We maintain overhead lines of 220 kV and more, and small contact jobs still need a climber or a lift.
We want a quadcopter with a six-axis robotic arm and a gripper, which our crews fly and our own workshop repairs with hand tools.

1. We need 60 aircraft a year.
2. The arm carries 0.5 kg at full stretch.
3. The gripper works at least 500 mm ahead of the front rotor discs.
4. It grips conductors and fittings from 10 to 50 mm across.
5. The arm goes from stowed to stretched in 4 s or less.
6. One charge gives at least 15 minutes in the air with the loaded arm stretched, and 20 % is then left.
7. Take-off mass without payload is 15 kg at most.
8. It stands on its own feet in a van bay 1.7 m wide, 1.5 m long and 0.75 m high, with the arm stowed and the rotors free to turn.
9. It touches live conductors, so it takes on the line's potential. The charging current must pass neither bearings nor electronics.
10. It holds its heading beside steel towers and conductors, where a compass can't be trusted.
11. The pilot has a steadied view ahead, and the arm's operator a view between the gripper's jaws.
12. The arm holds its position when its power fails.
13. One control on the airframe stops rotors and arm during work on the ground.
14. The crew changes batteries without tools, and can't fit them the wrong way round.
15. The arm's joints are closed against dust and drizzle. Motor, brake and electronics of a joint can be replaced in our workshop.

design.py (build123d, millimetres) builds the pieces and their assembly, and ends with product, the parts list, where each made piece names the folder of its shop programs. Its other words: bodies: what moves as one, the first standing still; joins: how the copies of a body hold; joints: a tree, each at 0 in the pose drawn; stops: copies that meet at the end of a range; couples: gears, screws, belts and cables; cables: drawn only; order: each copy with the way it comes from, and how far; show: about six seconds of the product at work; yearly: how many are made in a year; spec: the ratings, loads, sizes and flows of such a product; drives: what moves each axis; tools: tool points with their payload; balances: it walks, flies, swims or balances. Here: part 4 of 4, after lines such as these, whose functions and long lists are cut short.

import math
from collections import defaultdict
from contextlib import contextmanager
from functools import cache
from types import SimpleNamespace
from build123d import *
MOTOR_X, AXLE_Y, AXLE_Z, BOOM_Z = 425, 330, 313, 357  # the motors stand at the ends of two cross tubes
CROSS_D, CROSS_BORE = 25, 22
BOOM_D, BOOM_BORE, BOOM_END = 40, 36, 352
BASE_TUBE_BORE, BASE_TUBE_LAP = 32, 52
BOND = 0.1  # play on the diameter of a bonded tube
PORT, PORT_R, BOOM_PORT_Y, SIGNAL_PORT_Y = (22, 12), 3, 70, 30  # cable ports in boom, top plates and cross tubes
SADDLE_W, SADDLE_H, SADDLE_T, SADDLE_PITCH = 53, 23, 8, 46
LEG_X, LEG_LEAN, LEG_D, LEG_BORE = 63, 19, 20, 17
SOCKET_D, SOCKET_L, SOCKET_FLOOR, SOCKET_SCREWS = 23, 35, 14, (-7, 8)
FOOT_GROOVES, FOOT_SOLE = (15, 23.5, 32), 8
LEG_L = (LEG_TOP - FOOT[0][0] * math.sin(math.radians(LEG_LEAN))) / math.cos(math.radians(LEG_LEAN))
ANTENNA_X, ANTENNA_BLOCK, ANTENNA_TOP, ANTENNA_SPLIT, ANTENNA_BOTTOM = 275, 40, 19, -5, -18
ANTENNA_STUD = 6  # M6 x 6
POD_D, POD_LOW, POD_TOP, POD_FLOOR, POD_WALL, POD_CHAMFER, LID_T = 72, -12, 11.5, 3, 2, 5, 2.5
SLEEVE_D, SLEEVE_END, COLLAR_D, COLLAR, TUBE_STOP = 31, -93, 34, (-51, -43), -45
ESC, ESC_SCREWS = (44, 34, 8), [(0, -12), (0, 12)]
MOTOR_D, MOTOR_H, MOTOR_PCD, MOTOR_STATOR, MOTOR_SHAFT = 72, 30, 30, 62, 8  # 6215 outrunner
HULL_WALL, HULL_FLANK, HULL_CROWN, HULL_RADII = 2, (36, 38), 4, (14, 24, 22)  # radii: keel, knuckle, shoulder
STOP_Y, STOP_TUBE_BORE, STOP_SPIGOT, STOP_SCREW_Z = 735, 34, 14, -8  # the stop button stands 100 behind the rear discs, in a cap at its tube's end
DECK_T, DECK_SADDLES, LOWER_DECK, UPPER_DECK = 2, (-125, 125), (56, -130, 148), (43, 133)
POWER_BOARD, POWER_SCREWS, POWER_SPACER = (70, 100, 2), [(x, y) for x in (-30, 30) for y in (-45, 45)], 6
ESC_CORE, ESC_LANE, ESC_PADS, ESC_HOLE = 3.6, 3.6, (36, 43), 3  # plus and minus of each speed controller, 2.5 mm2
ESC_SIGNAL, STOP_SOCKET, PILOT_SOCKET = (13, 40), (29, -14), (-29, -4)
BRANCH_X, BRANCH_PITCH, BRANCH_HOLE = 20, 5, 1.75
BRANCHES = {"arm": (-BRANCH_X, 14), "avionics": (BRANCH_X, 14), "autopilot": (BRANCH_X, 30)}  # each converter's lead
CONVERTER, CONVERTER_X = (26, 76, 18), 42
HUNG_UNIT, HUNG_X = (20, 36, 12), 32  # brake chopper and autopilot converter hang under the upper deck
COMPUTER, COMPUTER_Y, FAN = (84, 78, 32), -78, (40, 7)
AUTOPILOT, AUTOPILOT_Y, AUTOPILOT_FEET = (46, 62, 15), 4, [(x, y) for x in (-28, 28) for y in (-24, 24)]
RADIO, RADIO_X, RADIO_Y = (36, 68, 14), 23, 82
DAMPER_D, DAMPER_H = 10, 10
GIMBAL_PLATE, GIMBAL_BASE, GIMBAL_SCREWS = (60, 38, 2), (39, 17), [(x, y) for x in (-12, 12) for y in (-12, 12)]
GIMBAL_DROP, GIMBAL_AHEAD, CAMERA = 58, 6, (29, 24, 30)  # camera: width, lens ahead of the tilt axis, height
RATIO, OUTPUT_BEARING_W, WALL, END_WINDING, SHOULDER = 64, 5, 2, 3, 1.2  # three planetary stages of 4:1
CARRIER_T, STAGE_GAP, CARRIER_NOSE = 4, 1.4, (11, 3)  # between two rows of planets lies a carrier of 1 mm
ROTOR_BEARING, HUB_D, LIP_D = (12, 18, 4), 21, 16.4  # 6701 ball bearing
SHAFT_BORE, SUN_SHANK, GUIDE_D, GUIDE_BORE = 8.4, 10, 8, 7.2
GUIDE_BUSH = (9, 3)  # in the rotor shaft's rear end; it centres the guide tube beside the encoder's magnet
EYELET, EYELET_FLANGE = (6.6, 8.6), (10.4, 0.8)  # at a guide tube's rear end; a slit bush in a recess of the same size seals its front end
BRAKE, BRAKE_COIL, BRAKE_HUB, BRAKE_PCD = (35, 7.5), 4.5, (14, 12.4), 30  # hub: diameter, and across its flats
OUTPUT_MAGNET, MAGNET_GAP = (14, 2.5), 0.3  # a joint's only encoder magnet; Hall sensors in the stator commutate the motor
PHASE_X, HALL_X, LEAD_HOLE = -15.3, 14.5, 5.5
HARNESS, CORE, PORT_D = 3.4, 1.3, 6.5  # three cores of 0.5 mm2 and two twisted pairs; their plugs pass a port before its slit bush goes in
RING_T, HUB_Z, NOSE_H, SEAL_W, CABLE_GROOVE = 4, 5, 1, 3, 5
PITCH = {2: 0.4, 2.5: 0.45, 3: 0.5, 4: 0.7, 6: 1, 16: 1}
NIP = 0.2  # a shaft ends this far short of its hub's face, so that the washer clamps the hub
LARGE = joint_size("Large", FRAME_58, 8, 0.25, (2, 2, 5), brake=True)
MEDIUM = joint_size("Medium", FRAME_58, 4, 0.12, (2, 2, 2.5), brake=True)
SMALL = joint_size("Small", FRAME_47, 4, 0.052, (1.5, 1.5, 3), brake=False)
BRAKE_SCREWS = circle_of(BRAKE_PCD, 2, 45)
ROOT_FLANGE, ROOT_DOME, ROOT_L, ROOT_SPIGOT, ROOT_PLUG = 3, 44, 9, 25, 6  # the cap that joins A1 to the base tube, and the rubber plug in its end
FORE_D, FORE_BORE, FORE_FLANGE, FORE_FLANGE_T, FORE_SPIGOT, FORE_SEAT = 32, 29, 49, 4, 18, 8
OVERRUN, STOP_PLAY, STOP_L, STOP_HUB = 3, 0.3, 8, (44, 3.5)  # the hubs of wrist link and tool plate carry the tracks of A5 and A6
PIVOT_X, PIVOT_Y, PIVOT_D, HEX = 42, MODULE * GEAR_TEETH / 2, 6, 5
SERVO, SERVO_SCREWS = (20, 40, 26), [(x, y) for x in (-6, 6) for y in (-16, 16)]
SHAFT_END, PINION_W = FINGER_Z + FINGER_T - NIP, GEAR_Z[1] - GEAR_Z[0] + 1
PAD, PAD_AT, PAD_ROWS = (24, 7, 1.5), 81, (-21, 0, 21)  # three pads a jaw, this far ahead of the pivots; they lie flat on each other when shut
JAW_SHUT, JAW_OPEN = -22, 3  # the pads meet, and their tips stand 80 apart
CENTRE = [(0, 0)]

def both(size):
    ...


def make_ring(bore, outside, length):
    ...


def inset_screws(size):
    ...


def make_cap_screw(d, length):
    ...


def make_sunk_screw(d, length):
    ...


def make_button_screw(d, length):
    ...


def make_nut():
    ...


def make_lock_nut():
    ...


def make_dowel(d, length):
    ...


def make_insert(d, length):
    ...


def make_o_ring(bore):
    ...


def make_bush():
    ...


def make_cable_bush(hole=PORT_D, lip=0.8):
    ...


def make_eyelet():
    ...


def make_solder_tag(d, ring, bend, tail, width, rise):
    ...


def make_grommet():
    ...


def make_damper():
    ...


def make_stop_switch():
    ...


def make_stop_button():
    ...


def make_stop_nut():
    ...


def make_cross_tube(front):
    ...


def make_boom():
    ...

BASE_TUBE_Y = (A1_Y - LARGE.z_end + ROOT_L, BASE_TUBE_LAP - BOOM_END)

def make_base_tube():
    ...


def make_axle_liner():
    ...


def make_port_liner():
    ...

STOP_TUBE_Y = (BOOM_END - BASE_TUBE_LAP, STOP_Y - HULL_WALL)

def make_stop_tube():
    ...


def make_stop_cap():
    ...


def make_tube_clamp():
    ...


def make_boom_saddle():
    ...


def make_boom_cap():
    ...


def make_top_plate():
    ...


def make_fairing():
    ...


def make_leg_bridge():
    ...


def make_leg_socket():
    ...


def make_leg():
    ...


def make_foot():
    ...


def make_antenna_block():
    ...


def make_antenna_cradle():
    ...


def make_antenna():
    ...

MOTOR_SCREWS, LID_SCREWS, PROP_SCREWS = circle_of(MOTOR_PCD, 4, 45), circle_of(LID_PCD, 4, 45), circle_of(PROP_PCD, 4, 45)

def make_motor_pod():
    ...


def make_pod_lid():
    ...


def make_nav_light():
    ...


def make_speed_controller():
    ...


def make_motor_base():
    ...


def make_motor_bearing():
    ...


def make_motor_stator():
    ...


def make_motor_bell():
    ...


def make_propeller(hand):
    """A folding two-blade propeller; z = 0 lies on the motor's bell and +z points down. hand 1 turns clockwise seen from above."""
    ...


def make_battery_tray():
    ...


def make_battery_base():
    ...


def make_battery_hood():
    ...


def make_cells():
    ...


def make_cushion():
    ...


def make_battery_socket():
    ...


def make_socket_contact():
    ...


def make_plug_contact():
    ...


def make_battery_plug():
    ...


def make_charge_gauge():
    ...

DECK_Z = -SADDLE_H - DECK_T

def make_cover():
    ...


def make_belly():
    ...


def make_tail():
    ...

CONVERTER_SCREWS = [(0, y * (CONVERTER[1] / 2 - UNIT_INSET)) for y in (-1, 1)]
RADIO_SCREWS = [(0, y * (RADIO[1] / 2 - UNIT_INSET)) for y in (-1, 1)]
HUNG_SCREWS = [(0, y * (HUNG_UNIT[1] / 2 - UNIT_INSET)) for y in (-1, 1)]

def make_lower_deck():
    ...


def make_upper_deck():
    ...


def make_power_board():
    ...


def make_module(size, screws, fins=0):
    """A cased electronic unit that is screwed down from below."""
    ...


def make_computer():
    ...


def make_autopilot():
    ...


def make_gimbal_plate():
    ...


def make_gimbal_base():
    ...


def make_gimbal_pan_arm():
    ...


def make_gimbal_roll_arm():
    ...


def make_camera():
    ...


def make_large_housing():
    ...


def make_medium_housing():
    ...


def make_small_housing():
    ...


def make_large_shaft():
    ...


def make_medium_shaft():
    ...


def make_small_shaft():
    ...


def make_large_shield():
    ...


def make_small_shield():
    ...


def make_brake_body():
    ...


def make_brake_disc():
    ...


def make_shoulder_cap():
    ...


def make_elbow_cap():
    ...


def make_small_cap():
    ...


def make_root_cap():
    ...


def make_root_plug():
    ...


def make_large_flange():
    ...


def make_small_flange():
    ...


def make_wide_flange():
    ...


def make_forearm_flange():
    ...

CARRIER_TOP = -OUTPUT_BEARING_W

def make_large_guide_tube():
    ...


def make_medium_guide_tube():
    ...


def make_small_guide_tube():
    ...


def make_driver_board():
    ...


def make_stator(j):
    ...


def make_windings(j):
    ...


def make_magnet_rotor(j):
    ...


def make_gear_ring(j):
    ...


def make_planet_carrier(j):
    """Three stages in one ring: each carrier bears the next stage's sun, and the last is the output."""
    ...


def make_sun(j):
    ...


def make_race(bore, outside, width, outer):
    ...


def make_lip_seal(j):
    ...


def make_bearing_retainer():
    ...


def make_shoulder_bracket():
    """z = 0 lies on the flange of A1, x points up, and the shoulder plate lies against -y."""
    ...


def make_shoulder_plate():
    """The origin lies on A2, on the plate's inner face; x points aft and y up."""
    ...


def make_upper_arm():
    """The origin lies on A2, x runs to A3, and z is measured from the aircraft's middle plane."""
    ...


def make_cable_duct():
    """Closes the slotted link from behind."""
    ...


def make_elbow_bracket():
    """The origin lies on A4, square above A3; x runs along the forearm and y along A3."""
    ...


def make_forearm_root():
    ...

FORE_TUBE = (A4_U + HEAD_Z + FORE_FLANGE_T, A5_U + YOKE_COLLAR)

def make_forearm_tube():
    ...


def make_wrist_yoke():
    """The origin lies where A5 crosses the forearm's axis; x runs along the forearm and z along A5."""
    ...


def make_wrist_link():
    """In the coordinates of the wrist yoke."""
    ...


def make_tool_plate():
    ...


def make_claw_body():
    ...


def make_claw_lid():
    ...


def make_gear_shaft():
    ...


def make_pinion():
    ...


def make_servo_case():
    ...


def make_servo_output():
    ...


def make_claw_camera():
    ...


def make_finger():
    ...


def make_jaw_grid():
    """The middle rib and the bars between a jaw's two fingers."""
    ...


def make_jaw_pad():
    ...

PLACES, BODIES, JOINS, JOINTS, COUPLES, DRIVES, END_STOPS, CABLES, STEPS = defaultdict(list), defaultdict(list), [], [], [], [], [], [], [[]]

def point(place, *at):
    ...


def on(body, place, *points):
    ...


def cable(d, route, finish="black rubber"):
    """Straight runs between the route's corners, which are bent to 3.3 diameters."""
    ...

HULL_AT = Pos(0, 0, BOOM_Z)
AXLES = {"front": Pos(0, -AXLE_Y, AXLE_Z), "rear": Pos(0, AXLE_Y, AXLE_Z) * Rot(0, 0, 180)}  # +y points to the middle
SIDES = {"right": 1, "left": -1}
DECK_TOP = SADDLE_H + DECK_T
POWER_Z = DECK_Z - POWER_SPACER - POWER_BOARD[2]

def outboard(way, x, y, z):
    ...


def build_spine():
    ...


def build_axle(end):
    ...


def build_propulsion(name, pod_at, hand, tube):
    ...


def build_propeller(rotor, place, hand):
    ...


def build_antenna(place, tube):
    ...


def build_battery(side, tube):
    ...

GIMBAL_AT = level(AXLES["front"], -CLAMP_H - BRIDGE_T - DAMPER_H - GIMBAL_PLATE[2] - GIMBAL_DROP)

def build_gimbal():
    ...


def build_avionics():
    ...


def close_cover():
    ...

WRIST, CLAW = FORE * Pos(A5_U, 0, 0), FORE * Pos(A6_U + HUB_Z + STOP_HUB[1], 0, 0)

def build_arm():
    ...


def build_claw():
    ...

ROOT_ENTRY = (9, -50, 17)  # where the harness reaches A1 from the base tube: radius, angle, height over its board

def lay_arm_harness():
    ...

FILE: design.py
def lay_motor_cables():
    """Each speed controller's two cores lie one above the other in the boom, with its signal lead beside them, so that their bends nest in the ports."""
    drop, half, esc = AXLE_Z - BOOM_Z, ESC_CORE / 2 + 0.1, POD_TOP - ESC[2]
    for end in (-1, 1):
        for way in SIDES.values():
            at = lambda *points: on("frame", HULL_AT, *((way * x, end * y, z) for x, y, z in points))
            for pad, k, finish in zip(ESC_PADS, (1, -1), ("red rubber", "black rubber")):
                low, up, lane, down = POWER_Z - 14.1 - k * half, BOOM_PORT_Y + k * half, half - k * half, AXLE_Y - k * half
                cable(ESC_CORE, at((ESC_LANE, pad, POWER_Z), (ESC_LANE, pad, low), (ESC_LANE, up, low), (ESC_LANE, up, lane), (ESC_LANE, down, lane), (ESC_LANE, down, drop - 1.6),
                                   (MOTOR_X - 30, down, drop - 1.6), (MOTOR_X - 14, AXLE_Y - 7 * k, drop + esc - 1.4)), finish)
            low, down = POWER_Z - 13, AXLE_Y - 1.5
            cable(2.5, at((*ESC_SIGNAL, POWER_Z - 4), (*ESC_SIGNAL, low), (7, BOOM_PORT_Y, low), (7, BOOM_PORT_Y, -1), (7, down, -1), (7, down, drop + 1.5),
                          (MOTOR_X - 31, down, drop + 1.5), (MOTOR_X - ESC[0] / 2, down, drop + esc + 2)))


def lay_airframe_cables():
    low, socket, drop, shelf, hung = POWER_Z - 4, DECK_TOP + 5, AXLE_Z - BOOM_Z, 5 - SADDLE_H, SADDLE_H - 5
    lead = lambda d, *points: cable(d, on("frame", HULL_AT, *points))
    radio, pilot, ahead, edge, plug = RADIO_Y - RADIO[1] / 2 + 2, socket + DAMPER_H, COMPUTER_Y + COMPUTER[1] / 2 - 2, UPPER_DECK[0] + 6, CONVERTER[1] / 2 - 2
    for way, x in ((1, 15), (-1, 19)):  # satellite receiver to the antennas
        lane, down, port = way * 7, -AXLE_Y - 1.5, SIGNAL_PORT_Y + 1.5 * way
        lead(2.5, (-x, radio - 2.5, socket), (lane, port, socket), (lane, port, 2), (lane, down, 2), (lane, down, drop + 1.5), (way * 40, down, drop + 1.5), (way * 80, -AXLE_Y, drop + 4.5),
             (way * ANTENNA_X, -AXLE_Y, drop + 4.5), (way * ANTENNA_X, -AXLE_Y, drop + ANTENNA_TOP - 5))
    cable(3, on("frame", HULL_AT, (0, ahead, socket), (0, SIGNAL_PORT_Y - 1.5, socket), (0, SIGNAL_PORT_Y - 1.5, 4), (0, -AXLE_Y, 4)) + on("frame", GIMBAL_AT, (0, 0, GIMBAL_DROP)))
    board, lane = POWER_Z + POWER_BOARD[2], BRANCH_X + 2
    for way, branch in ((-1, "arm"), (1, "avionics")):  # the power board feeds all three converters
        x, y = BRANCHES[branch]
        lead(3, (x, -y, board), (way * lane, -y, shelf), (way * lane, 52, shelf), (way * CONVERTER_X, 52, shelf), (way * CONVERTER_X, plug, shelf))
    (x, y), front, back = BRANCHES["autopilot"], *(AUTOPILOT_Y + v for v in both(HUNG_UNIT[1] - 4))
    lead(2, (x, -y, board), (x + 3, -y, shelf), (HUNG_X - 4, -y, hung), (HUNG_X, front, hung))
    lead(2, (HUNG_X, back, hung), (HUNG_X, 36, hung), (edge + 1, 36, hung + 6), (edge + 1, 16, pilot + 4), (AUTOPILOT[0] / 2, 16, pilot + 4))
    lead(2.5, (-CONVERTER_X - 4.5, plug, shelf), (-CONVERTER_X - 4.5, 50, shelf), (-HUNG_X, 50, hung), (-HUNG_X, back, hung))  # arm converter to brake chopper
    lead(3, (CONVERTER_X, -plug, shelf), (CONVERTER_X, -52, shelf), (edge, -52, 8), (edge + 4, -62, socket + 6), (COMPUTER[0] / 2, -74, socket + 6))  # avionics converter to computer,
    lead(2, (CONVERTER_X + 4.5, -plug, shelf), (CONVERTER_X + 4.5, -46, shelf), (edge + 6, -44, 10), (edge + 3, -8, pilot + 4), (AUTOPILOT[0] / 2, -8, pilot + 4))  # flight controller
    lead(2, (CONVERTER_X + 4.5, plug, shelf), (CONVERTER_X + 4.5, 60, shelf), (edge + 3, 62, 10), (edge + 3, 72, socket + 2), (RADIO_X + RADIO[0] / 2, 76, socket + 2))  # and radio
    lead(2, (-CONVERTER_X - 4.5, -plug, shelf), (-CONVERTER_X - 4.5, -48, shelf), (-edge, -48, 8), (-edge - 4, -62, socket + 6), (-COMPUTER[0] / 2, -74, socket + 6))  # the arm's twisted pairs
    lead(2, (0, ahead + 2, pilot), (0, AUTOPILOT_Y - AUTOPILOT[1] / 2 + 2, pilot))
    lead(3, (RADIO_X - 7, ahead, socket), (RADIO_X - 7, radio, socket))
    for way in SIDES.values():  # flight controller to radio and satellite receiver
        lead(2, (way * AUTOPILOT[0] / 2, 24, pilot + 6), (way * 37, 24, pilot + 6), (way * 37, radio - 2, socket + 4))
    (x, y), under_board = PILOT_SOCKET, low - 8.5
    lead(2.5, (-AUTOPILOT[0] / 2, -y, pilot), (-edge - 12, -y, pilot), (-edge - 12, -y, low + 8), (-edge, -y, under_board), (x, -y, under_board), (x, -y, low))
    x, y = STOP_SOCKET
    lead(2.5, (0, STOP_Y - 33, 0), (0, BOOM_PORT_Y, 0), (0, BOOM_PORT_Y, DECK_Z - 2), (0, BOOM_PORT_Y + 16, POWER_Z - 15), (edge, BOOM_PORT_Y + 16, POWER_Z - 15),
         (edge, -y, under_board), (x, -y, under_board), (x, -y, low))  # in the boom it lies between the speed controllers' cores


def build_all():
    build_spine()
    tubes = {end: build_axle(end) for end in AXLES}
    rotors = [build_propulsion(f"{end} {side}", outboard(x, MOTOR_X, y * AXLE_Y, AXLE_Z), x * y, tubes[end]) for end, y in (("front", -1), ("rear", 1)) for side, x in SIDES.items()]
    for way in SIDES.values():
        build_antenna(AXLES["front"] * Pos(way * ANTENNA_X, 0, 0), tubes["front"])
    build_gimbal()
    build_avionics()
    build_arm()
    build_claw()
    close_cover()
    for side in SIDES:
        build_battery(side, tubes["rear"])
    for rotor in rotors:
        build_propeller(*rotor)
    lay_motor_cables()
    lay_airframe_cables()
    lay_arm_harness()
    return [name for name, _, _ in rotors]


ROTORS = build_all()


def copies(piece, shape):
    return [place * shape for place in PLACES[piece]]


if __name__ == "__main__":
    assembly = Compound(children=[
        *copies("Boom", make_boom()),  # Boom
        *copies("Base tube", make_base_tube()),  # Base tube
        *copies("Port liner", make_port_liner()),  # Port liner
        *copies("Axle liner", make_axle_liner()),  # Axle liner
        *copies("Boom saddle", make_boom_saddle()),  # Boom saddle
        *copies("Boom cap", make_boom_cap()),  # Boom cap
        *copies("Lower deck", make_lower_deck()),  # Lower deck
        *copies("Arm converter", make_module(CONVERTER, CONVERTER_SCREWS, 4)),  # Arm converter
        *copies("Avionics converter", make_module(CONVERTER, CONVERTER_SCREWS, 3)),  # Avionics converter
        *copies("Autopilot converter", make_module(HUNG_UNIT, HUNG_SCREWS)),  # Autopilot converter
        *copies("Brake chopper", make_module(HUNG_UNIT, HUNG_SCREWS, 3)),  # Brake chopper
        *copies("Board spacer", make_ring(3.2, 6, POWER_SPACER)),  # Board spacer
        *copies("Power board", make_power_board()),  # Power board
        *copies("Lock nut M3", make_lock_nut()),  # Lock nut M3
        *copies("Tail", make_tail()),  # Tail
        *copies("Grommet", make_grommet()),  # Grommet
        *copies("Stop switch", make_stop_switch()),  # Stop switch
        *copies("Stop button", make_stop_button()),  # Stop button
        *copies("Stop switch nut", make_stop_nut()),  # Stop switch nut
        *copies("Stop tube", make_stop_tube()),  # Stop tube
        *copies("Stop cap", make_stop_cap()),  # Stop cap
        *copies("Top plate", make_top_plate()),  # Top plate
        *copies("Front cross tube", make_cross_tube(True)),  # Front cross tube
        *copies("Tube clamp", make_tube_clamp()),  # Tube clamp
        *copies("Leg bridge", make_leg_bridge()),  # Leg bridge
        *copies("Leg socket", make_leg_socket()),  # Leg socket
        *copies("Leg", make_leg()),  # Leg
        *copies("Foot", make_foot()),  # Foot
        *copies("Boom fairing", make_fairing()),  # Boom fairing
        *copies("Rear cross tube", make_cross_tube(False)),  # Rear cross tube
        *copies("Motor pod", make_motor_pod()),  # Motor pod
        *copies("Motor base", make_motor_base()),  # Motor base
        *copies("Motor stator", make_motor_stator()),  # Motor stator
        *copies("Motor bell", make_motor_bell()),  # Motor bell
        *copies("Motor bearing", make_motor_bearing()),  # Motor bearing
        *copies("Pod lid", make_pod_lid()),  # Pod lid
        *copies("Speed controller", make_speed_controller()),  # Speed controller
        *copies("Navigation light", make_nav_light()),  # Navigation light
        *copies("Antenna block", make_antenna_block()),  # Antenna block
        *copies("Antenna cradle", make_antenna_cradle()),  # Antenna cradle
        *copies("Antenna", make_antenna()),  # Antenna
        *copies("Damper", make_damper()),  # Damper
        *copies("Gimbal base", make_gimbal_base()),  # Gimbal base
        *copies("Gimbal pan arm", make_gimbal_pan_arm()),  # Gimbal pan arm
        *copies("Gimbal roll arm", make_gimbal_roll_arm()),  # Gimbal roll arm
        *copies("Gimbal camera", make_camera()),  # Gimbal camera
        *copies("Gimbal plate", make_gimbal_plate()),  # Gimbal plate
        *copies("Upper deck", make_upper_deck()),  # Upper deck
        *copies("Computer", make_computer()),  # Computer
        *copies("Radio", make_module(RADIO, RADIO_SCREWS, 5)),  # Radio
        *copies("Satellite receiver", make_module(RADIO, RADIO_SCREWS)),  # Satellite receiver
        *copies("Flight controller", make_autopilot()),  # Flight controller
        *copies("Nut M3", make_nut()),  # Nut M3
        *copies("Large housing", make_large_housing()),  # Large housing
        *copies("Rotor bearing outer ring", make_race(*ROTOR_BEARING, True)),  # Rotor bearing outer ring
        *copies("Rotor bearing inner ring", make_race(*ROTOR_BEARING, False)),  # Rotor bearing inner ring
        *copies("Large stator", make_stator(LARGE)),  # Large stator
        *copies("Large windings", make_windings(LARGE)),  # Large windings
        *copies("Large shaft", make_large_shaft()),  # Large shaft
        *copies("Large magnet rotor", make_magnet_rotor(LARGE)),  # Large magnet rotor
        *copies("Large sun gear", make_sun(LARGE)),  # Large sun gear
        *copies("Large shield", make_large_shield()),  # Large shield
        *copies("Lead sleeve", make_ring(LEAD_HOLE - 0.8, LEAD_HOLE + 0.04, 2)),  # Lead sleeve
        *copies("Brake body", make_brake_body()),  # Brake body
        *copies("Brake disc", make_brake_disc()),  # Brake disc
        *copies("Guide bush", make_ring(GUIDE_D + 0.06, GUIDE_BUSH[0] + 0.03, GUIDE_BUSH[1])),  # Guide bush
        *copies("Eyelet", make_eyelet()),  # Eyelet
        *copies("Large gear ring", make_gear_ring(LARGE)),  # Large gear ring
        *copies("Large planet carrier", make_planet_carrier(LARGE)),  # Large planet carrier
        *copies("Large guide tube", make_large_guide_tube()),  # Large guide tube
        *copies("Cable bush 3.4", make_cable_bush()),  # Cable bush 3.4
        *copies("Output cable bush", make_cable_bush(GUIDE_BORE, (EYELET[1] - GUIDE_BORE) / 2)),  # Output cable bush
        *copies("Large output bearing outer ring", make_race(LARGE.bearing, LARGE.seat, OUTPUT_BEARING_W, True)),  # Large output bearing outer ring
        *copies("Large output bearing inner ring", make_race(LARGE.bearing, LARGE.seat, OUTPUT_BEARING_W, False)),  # Large output bearing inner ring
        *copies("Output encoder magnet", make_ring(GUIDE_D - 0.09, *OUTPUT_MAGNET)),  # Output encoder magnet
        *copies("Driver board", make_driver_board()),  # Driver board
        *copies("Solder tag M2", make_solder_tag(2, 4.2, 3, 6, 2.2, 45)),  # Solder tag M2
        *copies("Solder tag M3", make_solder_tag(3, 5.5, 4.5, 7.5, 3, 0)),  # Solder tag M3
        *copies("Root cap", make_root_cap()),  # Root cap
        *copies("Root plug", make_root_plug()),  # Root plug
        *copies("Large O-ring", make_o_ring(LARGE.stator - 2)),  # Large O-ring
        *copies("Bearing retainer", make_bearing_retainer()),  # Bearing retainer
        *copies("Large lip seal", make_lip_seal(LARGE)),  # Large lip seal
        *copies("Wide flange", make_wide_flange()),  # Wide flange
        *copies("Shoulder bracket", make_shoulder_bracket()),  # Shoulder bracket
        *copies("Shoulder plate", make_shoulder_plate()),  # Shoulder plate
        *copies("Upper arm", make_upper_arm()),  # Upper arm
        *copies("Shoulder cap", make_shoulder_cap()),  # Shoulder cap
        *copies("Large flange", make_large_flange()),  # Large flange
        *copies("Cable duct", make_cable_duct()),  # Cable duct
        *copies("Elbow bracket", make_elbow_bracket()),  # Elbow bracket
        *copies("Medium housing", make_medium_housing()),  # Medium housing
        *copies("Medium stator", make_stator(MEDIUM)),  # Medium stator
        *copies("Medium windings", make_windings(MEDIUM)),  # Medium windings
        *copies("Medium shaft", make_medium_shaft()),  # Medium shaft
        *copies("Medium magnet rotor", make_magnet_rotor(MEDIUM)),  # Medium magnet rotor
        *copies("Medium sun gear", make_sun(MEDIUM)),  # Medium sun gear
        *copies("Medium gear ring", make_gear_ring(MEDIUM)),  # Medium gear ring
        *copies("Medium planet carrier", make_planet_carrier(MEDIUM)),  # Medium planet carrier
        *copies("Medium guide tube", make_medium_guide_tube()),  # Medium guide tube
        *copies("Elbow cap", make_elbow_cap()),  # Elbow cap
        *copies("Small housing", make_small_housing()),  # Small housing
        *copies("Small stator", make_stator(SMALL)),  # Small stator
        *copies("Small windings", make_windings(SMALL)),  # Small windings
        *copies("Small shaft", make_small_shaft()),  # Small shaft
        *copies("Small magnet rotor", make_magnet_rotor(SMALL)),  # Small magnet rotor
        *copies("Small sun gear", make_sun(SMALL)),  # Small sun gear
        *copies("Small shield", make_small_shield()),  # Small shield
        *copies("Small gear ring", make_gear_ring(SMALL)),  # Small gear ring
        *copies("Small planet carrier", make_planet_carrier(SMALL)),  # Small planet carrier
        *copies("Small guide tube", make_small_guide_tube()),  # Small guide tube
        *copies("Small output bearing outer ring", make_race(SMALL.bearing, SMALL.seat, OUTPUT_BEARING_W, True)),  # Small output bearing outer ring
        *copies("Small output bearing inner ring", make_race(SMALL.bearing, SMALL.seat, OUTPUT_BEARING_W, False)),  # Small output bearing inner ring
        *copies("Small cap", make_small_cap()),  # Small cap
        *copies("Small O-ring", make_o_ring(SMALL.stator - 2)),  # Small O-ring
        *copies("Small lip seal", make_lip_seal(SMALL)),  # Small lip seal
        *copies("Small flange", make_small_flange()),  # Small flange
        *copies("Forearm flange", make_forearm_flange()),  # Forearm flange
        *copies("Forearm root", make_forearm_root()),  # Forearm root
        *copies("Forearm tube", make_forearm_tube()),  # Forearm tube
        *copies("Wrist yoke", make_wrist_yoke()),  # Wrist yoke
        *copies("Wrist link", make_wrist_link()),  # Wrist link
        *copies("Tool plate", make_tool_plate()),  # Tool plate
        *copies("Claw body", make_claw_body()),  # Claw body
        *copies("Claw camera", make_claw_camera()),  # Claw camera
        *copies("Bush", make_bush()),  # Bush
        *copies("Servo case", make_servo_case()),  # Servo case
        *copies("Servo output", make_servo_output()),  # Servo output
        *copies("Pinion", make_pinion()),  # Pinion
        *copies("Washer M3", make_ring(3.2, 7, 0.5)),  # Washer M3
        *copies("Gear shaft", make_gear_shaft()),  # Gear shaft
        *copies("Claw lid", make_claw_lid()),  # Claw lid
        *copies("Finger", make_finger()),  # Finger
        *copies("Jaw grid", make_jaw_grid()),  # Jaw grid
        *copies("Jaw pad", make_jaw_pad()),  # Jaw pad
        *copies("Belly", make_belly()),  # Belly
        *copies("Cover", make_cover()),  # Cover
        *copies("Battery tray", make_battery_tray()),  # Battery tray
        *copies("Battery base", make_battery_base()),  # Battery base
        *copies("Cell pack", make_cells()),  # Cell pack
        *copies("Cell cushion", make_cushion()),  # Cell cushion
        *copies("Battery hood", make_battery_hood()),  # Battery hood
        *copies("Battery socket", make_battery_socket()),  # Battery socket
        *copies("Socket contact", make_socket_contact()),  # Socket contact
        *copies("Charge gauge", make_charge_gauge()),  # Charge gauge
        *copies("Battery plug", make_battery_plug()),  # Battery plug
        *copies("Plug contact", make_plug_contact()),  # Plug contact
        *copies("Anticlockwise propeller", make_propeller(-1)),  # Anticlockwise propeller
        *copies("Clockwise propeller", make_propeller(1)),  # Clockwise propeller
        *copies("Button screw M2.5x6", make_button_screw(2.5, 6)),  # Button screw M2.5x6
        *copies("Button screw M2.5x8", make_button_screw(2.5, 8)),  # Button screw M2.5x8
        *copies("Button screw M3x6", make_button_screw(3, 6)),  # Button screw M3x6
        *copies("Button screw M3x8", make_button_screw(3, 8)),  # Button screw M3x8
        *copies("Cap screw M2x5", make_cap_screw(2, 5)),  # Cap screw M2x5
        *copies("Cap screw M2x12", make_cap_screw(2, 12)),  # Cap screw M2x12
        *copies("Cap screw M2.5x8", make_cap_screw(2.5, 8)),  # Cap screw M2.5x8
        *copies("Cap screw M2.5x12", make_cap_screw(2.5, 12)),  # Cap screw M2.5x12
        *copies("Cap screw M2.5x16", make_cap_screw(2.5, 16)),  # Cap screw M2.5x16
        *copies("Cap screw M3x6", make_cap_screw(3, 6)),  # Cap screw M3x6
        *copies("Cap screw M3x8", make_cap_screw(3, 8)),  # Cap screw M3x8
        *copies("Cap screw M3x10", make_cap_screw(3, 10)),  # Cap screw M3x10
        *copies("Cap screw M3x12", make_cap_screw(3, 12)),  # Cap screw M3x12
        *copies("Cap screw M3x16", make_cap_screw(3, 16)),  # Cap screw M3x16
        *copies("Cap screw M3x20", make_cap_screw(3, 20)),  # Cap screw M3x20
        *copies("Cap screw M3x35", make_cap_screw(3, 35)),  # Cap screw M3x35
        *copies("Cap screw M3x40", make_cap_screw(3, 40)),  # Cap screw M3x40
        *copies("Cap screw M3x45", make_cap_screw(3, 45)),  # Cap screw M3x45
        *copies("Cap screw M4x8", make_cap_screw(4, 8)),  # Cap screw M4x8
        *copies("Dowel 2x4", make_dowel(2, 4)),  # Dowel 2x4
        *copies("Dowel 2x6", make_dowel(2, 6)),  # Dowel 2x6
        *copies("Dowel 2x8", make_dowel(2, 8)),  # Dowel 2x8
        *copies("Dowel 2x10", make_dowel(2, 10)),  # Dowel 2x10
        *copies("Dowel 2x16", make_dowel(2, 16)),  # Dowel 2x16
        *copies("Insert M2.5x4", make_insert(2.5, 4)),  # Insert M2.5x4
        *copies("Insert M3x5", make_insert(3, 5)),  # Insert M3x5
        *copies("Stop pin 3x8", make_dowel(3, STOP_L)),  # Stop pin 3x8
        *copies("Stop pin 4x8", make_dowel(4, STOP_L)),  # Stop pin 4x8
        *copies("Sunk screw M2x4", make_sunk_screw(2, 4)),  # Sunk screw M2x4
        *copies("Sunk screw M2x5", make_sunk_screw(2, 5)),  # Sunk screw M2x5
        *copies("Sunk screw M2.5x6", make_sunk_screw(2.5, 6)),  # Sunk screw M2.5x6
        *copies("Sunk screw M2.5x8", make_sunk_screw(2.5, 8)),  # Sunk screw M2.5x8
        *copies("Sunk screw M2.5x10", make_sunk_screw(2.5, 10)),  # Sunk screw M2.5x10
        *copies("Sunk screw M3x8", make_sunk_screw(3, 8)),  # Sunk screw M3x8
        *copies("Sunk screw M3x10", make_sunk_screw(3, 10)),  # Sunk screw M3x10
    ])


def made(material, finish, *names):
    return {name: {"folder": name.lower().replace(" ", "_"), "material": material, "finish": finish} for name in names}


def bought(name, finish, material, grams, *threads):
    return {"bought": name, "finish": finish, "material": material, "grams": grams, **({"threads": [t for group in threads for t in group]} if threads else {})}


def tapped(d, spots, mouth, bottom, male=False):
    return [{"male": male, "d": d, "pitch": PITCH[d], "from": [round(x, 3), round(y, 3), mouth], "to": [round(x, 3), round(y, 3), bottom]} for x, y in spots]


def carbon_tube(d, bore, length, routed=""):
    """The tube's supplier also routs its ports, holes and notches, and seals their edges."""
    order = f"carbon fibre tube {d} x {bore}, ground outside to h9, cut to {length:.0f}" + (f", routed to drawing: {routed}" if routed else "")
    return bought(order, CARBON, "carbon fibre", round(math.pi / 4 * (d * d - bore * bore) * length * 0.00155))


def module(name, grams, screws):
    return bought(name, BLACK, "aluminium", grams, tapped(3, screws, 0, 6))


def actuator_parts(j, stator, windings, rotor, ring, carrier, sun):
    motor = f"frameless motor {j.stator} x {j.stack}, {j.stack + 2 * END_WINDING} over the windings, bore {j.rotor_bore}, 24 V, {j.torque} N m, three linear Hall sensors"
    reducer = f"planetary reducer set {RATIO}:1, three stages, module {j.module}, {j.planets} planets, hardened, ring {j.seat} x {CARRIER_TOP - j.z_gear:g}, hollow sun with driving dogs"
    return {f"{j.name} stator": bought(motor, "steel", "electrical steel", stator), f"{j.name} windings": bought(motor, "copper", "copper", windings),
            f"{j.name} magnet rotor": bought(motor, "nickel", "steel", rotor),
            f"{j.name} gear ring": bought(reducer, "steel", "steel", ring), f"{j.name} sun gear": bought(reducer, "steel", "steel", sun),
            f"{j.name} planet carrier": bought(reducer, "steel", "steel", carrier, tapped(j.screw, j.out_screws, CARRIER_TOP, CARRIER_TOP - CARRIER_T))}


def frame_parts(j, outer, inner):
    bearing = f"crossed roller bearing {j.bearing} x {j.seat} x {OUTPUT_BEARING_W}"
    return {f"{j.family} output bearing outer ring": bought(bearing, "steel", "steel", outer), f"{j.family} output bearing inner ring": bought(bearing, "steel", "steel", inner),
            f"{j.family} lip seal": bought(f"lip seal {j.neck} x {j.ring_bore} x {SEAL_W}, NBR", "black rubber", "rubber NBR", 1),
            f"{j.family} O-ring": {"bought": f"ORING {j.stator - 2}x1"}}


STANDARDS = {"Cap screw": "ISO4762", "Sunk screw": "ISO10642", "Button screw": "ISO7380", "Nut": "ISO4032", "Lock nut": "ISO10511", "Washer": "ISO7089", "Dowel": "ISO2338", "Insert": "INSERT"}
BLACK, GREY, SHELL, CARBON = "#38383a anodised aluminium", "#5a5a5c anodised aluminium", "#464648 paint", "#303031 plastic"
MOTOR, GIMBAL = "brushless outrunner motor 6215, 170 rpm/V, 12S, 1500 W", "gimbal camera with a brushless motor on each of three axes, 12 V 3 W"
SERVO_NAME, STOP = "CAN servo 40 x 20 x 26, 24 V, 1 N m rated, 3 N m at stall, with encoder", "panel push button 16 mm, latching, two normally closed contacts, flush, 60 V 1 A"
SOCKET, PACK_PLUG = "anti-spark panel socket, 2 sunk female poles, 150 A, keyed", "anti-spark plug, 2 shrouded male poles, 150 A, keyed"
HOLDING_BRAKE, BALL_BEARING = "spring-applied holding brake 35 x 21 x 7.5, 0.3 N m, 24 V 5 W to lift and 1.2 W to stay lifted", "ball bearing 6701, 12 x 18 x 4"
PIECES = {
    **made("aluminium 6061-T6", BLACK, "Tube clamp", "Boom saddle", "Boom cap", "Leg bridge", "Leg socket", "Antenna block", "Antenna cradle", "Motor pod", "Pod lid",
           "Large housing", "Medium housing", "Small housing", "Stop cap", "Root cap", "Shoulder cap", "Elbow cap", "Small cap", "Tool plate", "Claw body", "Claw lid",
           "Battery tray", "Lower deck", "Upper deck", "Gimbal plate"),
    **made("aluminium 6061-T6", "aluminium", "Large shield", "Small shield"),
    **made("aluminium 7075-T6", "aluminium", "Large shaft", "Medium shaft", "Small shaft"),
    **made("aluminium 7075-T6", BLACK, "Large flange", "Small flange", "Wide flange", "Forearm flange", "Bearing retainer", "Shoulder bracket", "Elbow bracket", "Forearm root",
           "Wrist yoke", "Wrist link", "Finger", "Top plate"),
    **made("aluminium 7075-T6", GREY, "Shoulder plate", "Upper arm"),
    **made("stainless steel 304", "stainless steel", "Large guide tube", "Medium guide tube", "Small guide tube"),
    **made("alloy steel 42CrMo4", "blackened steel", "Gear shaft", "Pinion"),
    **made("PA12", SHELL, "Cover", "Belly", "Tail", "Boom fairing"),
    **made("PA12", "#38383a plastic", "Battery base", "Battery hood", "Cable duct", "Jaw grid", "Axle liner", "Port liner"),
    **made("rubber EPDM", "#303032 rubber", "Foot"),
    **made("rubber NBR", "black rubber", "Jaw pad"),
    **made("foam", "black foam", "Cell cushion"),
    **made("FR4", "green plastic", "Driver board", "Power board"),
    "Boom": carbon_tube(BOOM_D, BOOM_BORE, 2 * BOOM_END, "five ports, two dowel holes"),
    "Base tube": carbon_tube(BOOM_BORE - BOND, BASE_TUBE_BORE, BASE_TUBE_Y[1] - BASE_TUBE_Y[0], "one port, one dowel hole, one notch"),
    "Front cross tube": carbon_tube(CROSS_D, CROSS_BORE, 2 * (MOTOR_X + TUBE_STOP), "one port, three lead holes, two dowel holes, two notches"),
    "Rear cross tube": carbon_tube(CROSS_D, CROSS_BORE, 2 * (MOTOR_X + TUBE_STOP), "one port, two dowel holes, two notches"),
    "Leg": carbon_tube(LEG_D, LEG_BORE, LEG_L - SOCKET_FLOOR - FOOT_SOLE),
    "Forearm tube": carbon_tube(FORE_D, FORE_BORE, FORE_TUBE[1] - FORE_TUBE[0], "two notches"),
    "Stop tube": carbon_tube(BOOM_BORE - BOND, STOP_TUBE_BORE, STOP_TUBE_Y[1] - STOP_TUBE_Y[0], "one port, two screw holes"),
    "Root plug": bought(f"slit rubber plug for a {BASE_TUBE_BORE - BOND - 4:g} mm bore, {ROOT_PLUG} thick, with a hole for a {HARNESS} mm cable {ROOT_ENTRY[0]} mm off its middle", "black rubber", "rubber NBR", 4.8),
    "Motor base": bought(MOTOR, BLACK, "aluminium", 30, tapped(4, MOTOR_SCREWS, 0, 5)),
    "Motor stator": bought(MOTOR, "copper", "copper", 130),
    "Motor bearing": bought(MOTOR, "steel", "steel", 4),
    "Motor bell": bought(MOTOR, BLACK, "steel", 82, tapped(3, PROP_SCREWS, MOTOR_H, MOTOR_H - 4.5)),
    "Clockwise propeller": bought("folding carbon propeller 24 x 8 inch, clockwise", CARBON, "carbon fibre", 70),
    "Anticlockwise propeller": bought("folding carbon propeller 24 x 8 inch, anticlockwise", CARBON, "carbon fibre", 70),
    "Speed controller": bought("speed controller 12S 40 A, CAN, with enable input and light output", BLACK, "aluminium", 40, tapped(2.5, ESC_SCREWS, 0, -5)),
    "Navigation light": bought("LED navigation light 6 mm, 5 V 0.3 W", "#404044 plastic", "PC", 1),
    "Antenna": bought("helical satellite antenna 26 x 39, hollow M6 stud", "#38383a plastic", "ABS", 18, tapped(ANTENNA_STUD, CENTRE, 0, -ANTENNA_STUD, male=True)),
    "Cell pack": bought("lithium polymer battery 6S 22.2 V 14 Ah, with balancing protection board, 125 A fuse and thermistor", "silver plastic", "lithium cell", 1450),
    "Battery socket": bought(SOCKET, "black plastic", "PA6", 5),
    "Socket contact": bought(SOCKET, "brass", "brass", 5),
    "Battery plug": bought(PACK_PLUG, "black plastic", "PA6", 6),
    "Plug contact": bought(PACK_PLUG, "brass", "brass", 5.5),
    "Charge gauge": bought("charge gauge with push button, 22 V 0.1 W", "#38383a plastic", "PC", 3),
    "Arm converter": module("step-down converter 36 to 60 V in, 24 V 6 A out, current-limited", 75, CONVERTER_SCREWS),
    "Avionics converter": module("step-down converter 36 to 60 V in, 12 V 5 A and 5 V 3 A out", 55, CONVERTER_SCREWS),
    "Autopilot converter": module("step-down converter 36 to 60 V in, 5 V 3 A out", 14, HUNG_SCREWS),
    "Brake chopper": module("brake chopper with its resistor, cuts in at 26.4 V, 6 A peak, 25 W for 10 s", 18, HUNG_SCREWS),
    "Computer": module("six-core computer with heat sink, fan, CAN, Ethernet, video inputs and a fused gimbal outlet, 12 V 15 W", 200, inset_screws(COMPUTER)),
    "Radio": module("data and video radio with built-in antennas, 12 V 4 W", 45, RADIO_SCREWS),
    "Satellite receiver": module("two-antenna RTK satellite receiver, 5 V 1 W", 35, RADIO_SCREWS),
    "Flight controller": bought("flight controller with inertial unit, barometer and two power inputs, 5 V 2.5 W", BLACK, "aluminium", 60),
    "Damper": bought("silicone gel mount 10 x 10, M3 stud and M3 hole, 0.45 N/mm along and 0.12 N/mm across", "black rubber", "silicone rubber", 2,
                     tapped(3, CENTRE, 0, 5, male=True), tapped(3, CENTRE, -DAMPER_H, 5 - DAMPER_H)),
    "Board spacer": bought("spacer sleeve 3.2 x 6 x 6", "white plastic", "PA6", 0.2),
    "Grommet": bought("rubber grommet for a 12 mm hole, bore 8, 2 mm panel", "black rubber", "rubber", 0.5),
    "Cable bush 3.4": bought(f"slit rubber cable bush for a {PORT_D} mm hole and a {HARNESS} mm cable", "black rubber", "rubber NBR", 0.2),
    "Output cable bush": bought(f"slit rubber cable bush for a {GUIDE_BORE} mm hole and a {HARNESS} mm cable", "black rubber", "rubber NBR", 0.25),
    "Eyelet": bought("nylon eyelet for an 8.6 mm hole, bore 6.6", "white plastic", "PA6", 0.07),
    "Guide bush": bought("plain bush 8 x 9 x 3, plastic", "#303032 plastic", "acetal (POM)", 0.06),
    "Solder tag M2": bought("solder tag M2, tail bent up 45 deg", "tin", "brass", 0.06),
    "Solder tag M3": bought("solder tag M3, flat", "tin", "brass", 0.11),
    **{f"Stop pin {d}x{STOP_L}": bought(f"hardened dowel pin ISO 8734 {d} m6 x {STOP_L}", "steel", "steel", grams) for d, grams in ((3, 0.44), (4, 0.78))},
    "Brake body": bought(HOLDING_BRAKE, "steel", "steel", 31, tapped(2, BRAKE_SCREWS, 0, BRAKE_COIL - 1)),
    "Brake disc": bought(HOLDING_BRAKE, "#303032 plastic", "phenolic laminate", 2),
    "Lead sleeve": bought("silicone sleeving 5.5 x 4.7, cut to 2", "white rubber", "silicone rubber", 0.02),

    "Stop switch": bought(STOP, "stainless steel", "stainless steel", 13.7, tapped(16, CENTRE, 0, -15, male=True)),
    "Stop button": bought(STOP, "red plastic", "stainless steel", 2.3),
    "Stop switch nut": bought("panel nut M16 x 1", "nickel", "brass", 2.4, tapped(16, CENTRE, -HULL_WALL, -HULL_WALL - 3)),
    "Gimbal base": bought(GIMBAL, BLACK, "aluminium", 35, tapped(3, GIMBAL_SCREWS, GIMBAL_DROP, GIMBAL_DROP - 6)),
    "Gimbal pan arm": bought(GIMBAL, BLACK, "aluminium", 18),
    "Gimbal roll arm": bought(GIMBAL, BLACK, "aluminium", 14),
    "Gimbal camera": bought(GIMBAL, GREY, "aluminium", 28),
    **actuator_parts(LARGE, 40, 43, 32, 42, 96, 3), **actuator_parts(MEDIUM, 20, 33, 14, 36, 83, 3), **actuator_parts(SMALL, 16, 23, 9, 20, 46, 2),
    **frame_parts(LARGE, 15, 12), **frame_parts(SMALL, 11, 9),
    "Rotor bearing outer ring": bought(BALL_BEARING, "steel", "steel", 1.6),
    "Rotor bearing inner ring": bought(BALL_BEARING, "steel", "steel", 1.5),
    "Output encoder magnet": bought("ring magnet 14 x 9 x 2.5, magnetised across, on a push-on plastic hub for an 8 mm tube", "nickel", "neodymium", 1.8),
    "Servo case": bought(SERVO_NAME, BLACK, "aluminium", 60, tapped(2.5, SERVO_SCREWS, 0, 5)),
    "Servo output": bought(SERVO_NAME, "steel", "steel", 3, tapped(3, CENTRE, PINION_W - NIP, PINION_W - NIP - 7)),
    "Claw camera": bought("bullet camera 8 x 12, 5 to 30 V, 0.5 W, composite video", "black plastic", "aluminium", 2),
    "Bush": bought("flanged plain bush 6 x 8 x 4, flange 12, sintered bronze", "bronze", "sintered bronze", 1),
    **{name: {"bought": f"{STANDARDS[kind]} {size}", **({"finish": "blackened steel"} if "screw" in kind or kind in ("Nut", "Lock nut", "Washer") else {})}
       for name in PLACES for kind, _, size in [name.rpartition(" ")] if kind in STANDARDS},
}


def flying(seconds, turns, **moves):
    return {"move": {**{rotor: 360 * turns for rotor in ROTORS}, **moves}, "seconds": seconds}


product = {
    "name": "Power-line quadcopter with a six-axis arm",
    "yearly": 60,
    "pieces": PIECES,
    "bodies": dict(BODIES),
    "joins": JOINS,
    "joints": JOINTS,
    "couples": COUPLES,
    "stops": END_STOPS,
    "drives": DRIVES,
    "tools": [{"on": "Claw body-1", "at": point(CLAW, PIVOT_X + PAD_AT, 0, 0), "payload_kg": 0.5}],
    "balances": True,
    #   44.4 V, 120 A peak: two 6S packs in series, each fused, by two 10 mm2 cores each to the power board; their plugs are the main switch
    #     four speed controllers, 30 A peak each: two 2.5 mm2 cores and a 2.5 mm lead (CAN and RUN) through lined ports; each drives its motor (4 mm, three phases) and its light
    #     arm converter: 5 A fuse and a MOSFET; avionics converter: 3 A fuse; autopilot converter: 1 A fuse
    #     stop button (2.5 mm lead): one contact opens the MOSFET, which cuts all seven arm drives and lets the brakes fall in; the other drops RUN, which disables all four rotors
    #     flight controller to the power board (2.5 mm): CAN, RUN, both packs' voltages, and an output that cuts the arm alone
    #   24 V, 6 A: arm converter, by the 3.4 mm harness from board to board; the brake chopper (2.5 mm lead) takes what the joints feed back
    #     the harness has a power pair and a bonding core of 0.5 mm2, and twisted pairs for CAN and video; each length is plugged at both ends
    #     the bonding core joins tool plate, all six housings and the lower deck, so that from the tool plate on a line's charging current passes neither bearings nor boards
    #     each driver board: its motor by three phase leads, 8 A peak, and its Hall sensors; the output's encoder sits on the board; on A1 to A3 it lifts the brake
    #     the harness's end feeds the claw's servo and camera with 24 V; CAN and video go on to the computer by a 2 mm lead
    #     the arm's CAN bus has its two 120 ohm terminators on the driver boards of A1 and A6, whose solder jumpers are bridged
    #   12 V, 5 A: avionics converter to the computer (3 mm) and the radio (2 mm); the computer feeds its fan, and the gimbal through a fused outlet (3 mm, with the video)
    #   5 V, 3 A twice: the flight controller has a 2 mm lead from the autopilot converter and another from the avionics converter; it feeds the satellite receiver (2 mm)
    #     data: computer to flight controller (2 mm) and radio (3 mm); flight controller to radio (2 mm); antennas by 2.5 mm coaxial leads to the satellite receiver
    # Each lead of several cores is drawn as one round strand
    "cables": CABLES,
    "order": STEPS[0],
    "show": [
        flying(1.6, 6, A2=95, A3=70, **{"camera tilt": 20}),
        flying(1.4, 12, A1=25, A2=135, A3=115, A4=-60, A5=35, A6=45, claw=JAW_OPEN, **{"camera pan": 15}),
        flying(0.6, 15, claw=JAW_SHUT),
        flying(1, 19, A6=-110, A5=0),
        flying(1.6, 25, A1=0, A2=40, A3=25, A4=0, A6=0, **{"camera pan": 0, "camera tilt": -30}),
    ],
    "spec": {"grams": 13000, "volts": 44.4, "watts": 1400},
}
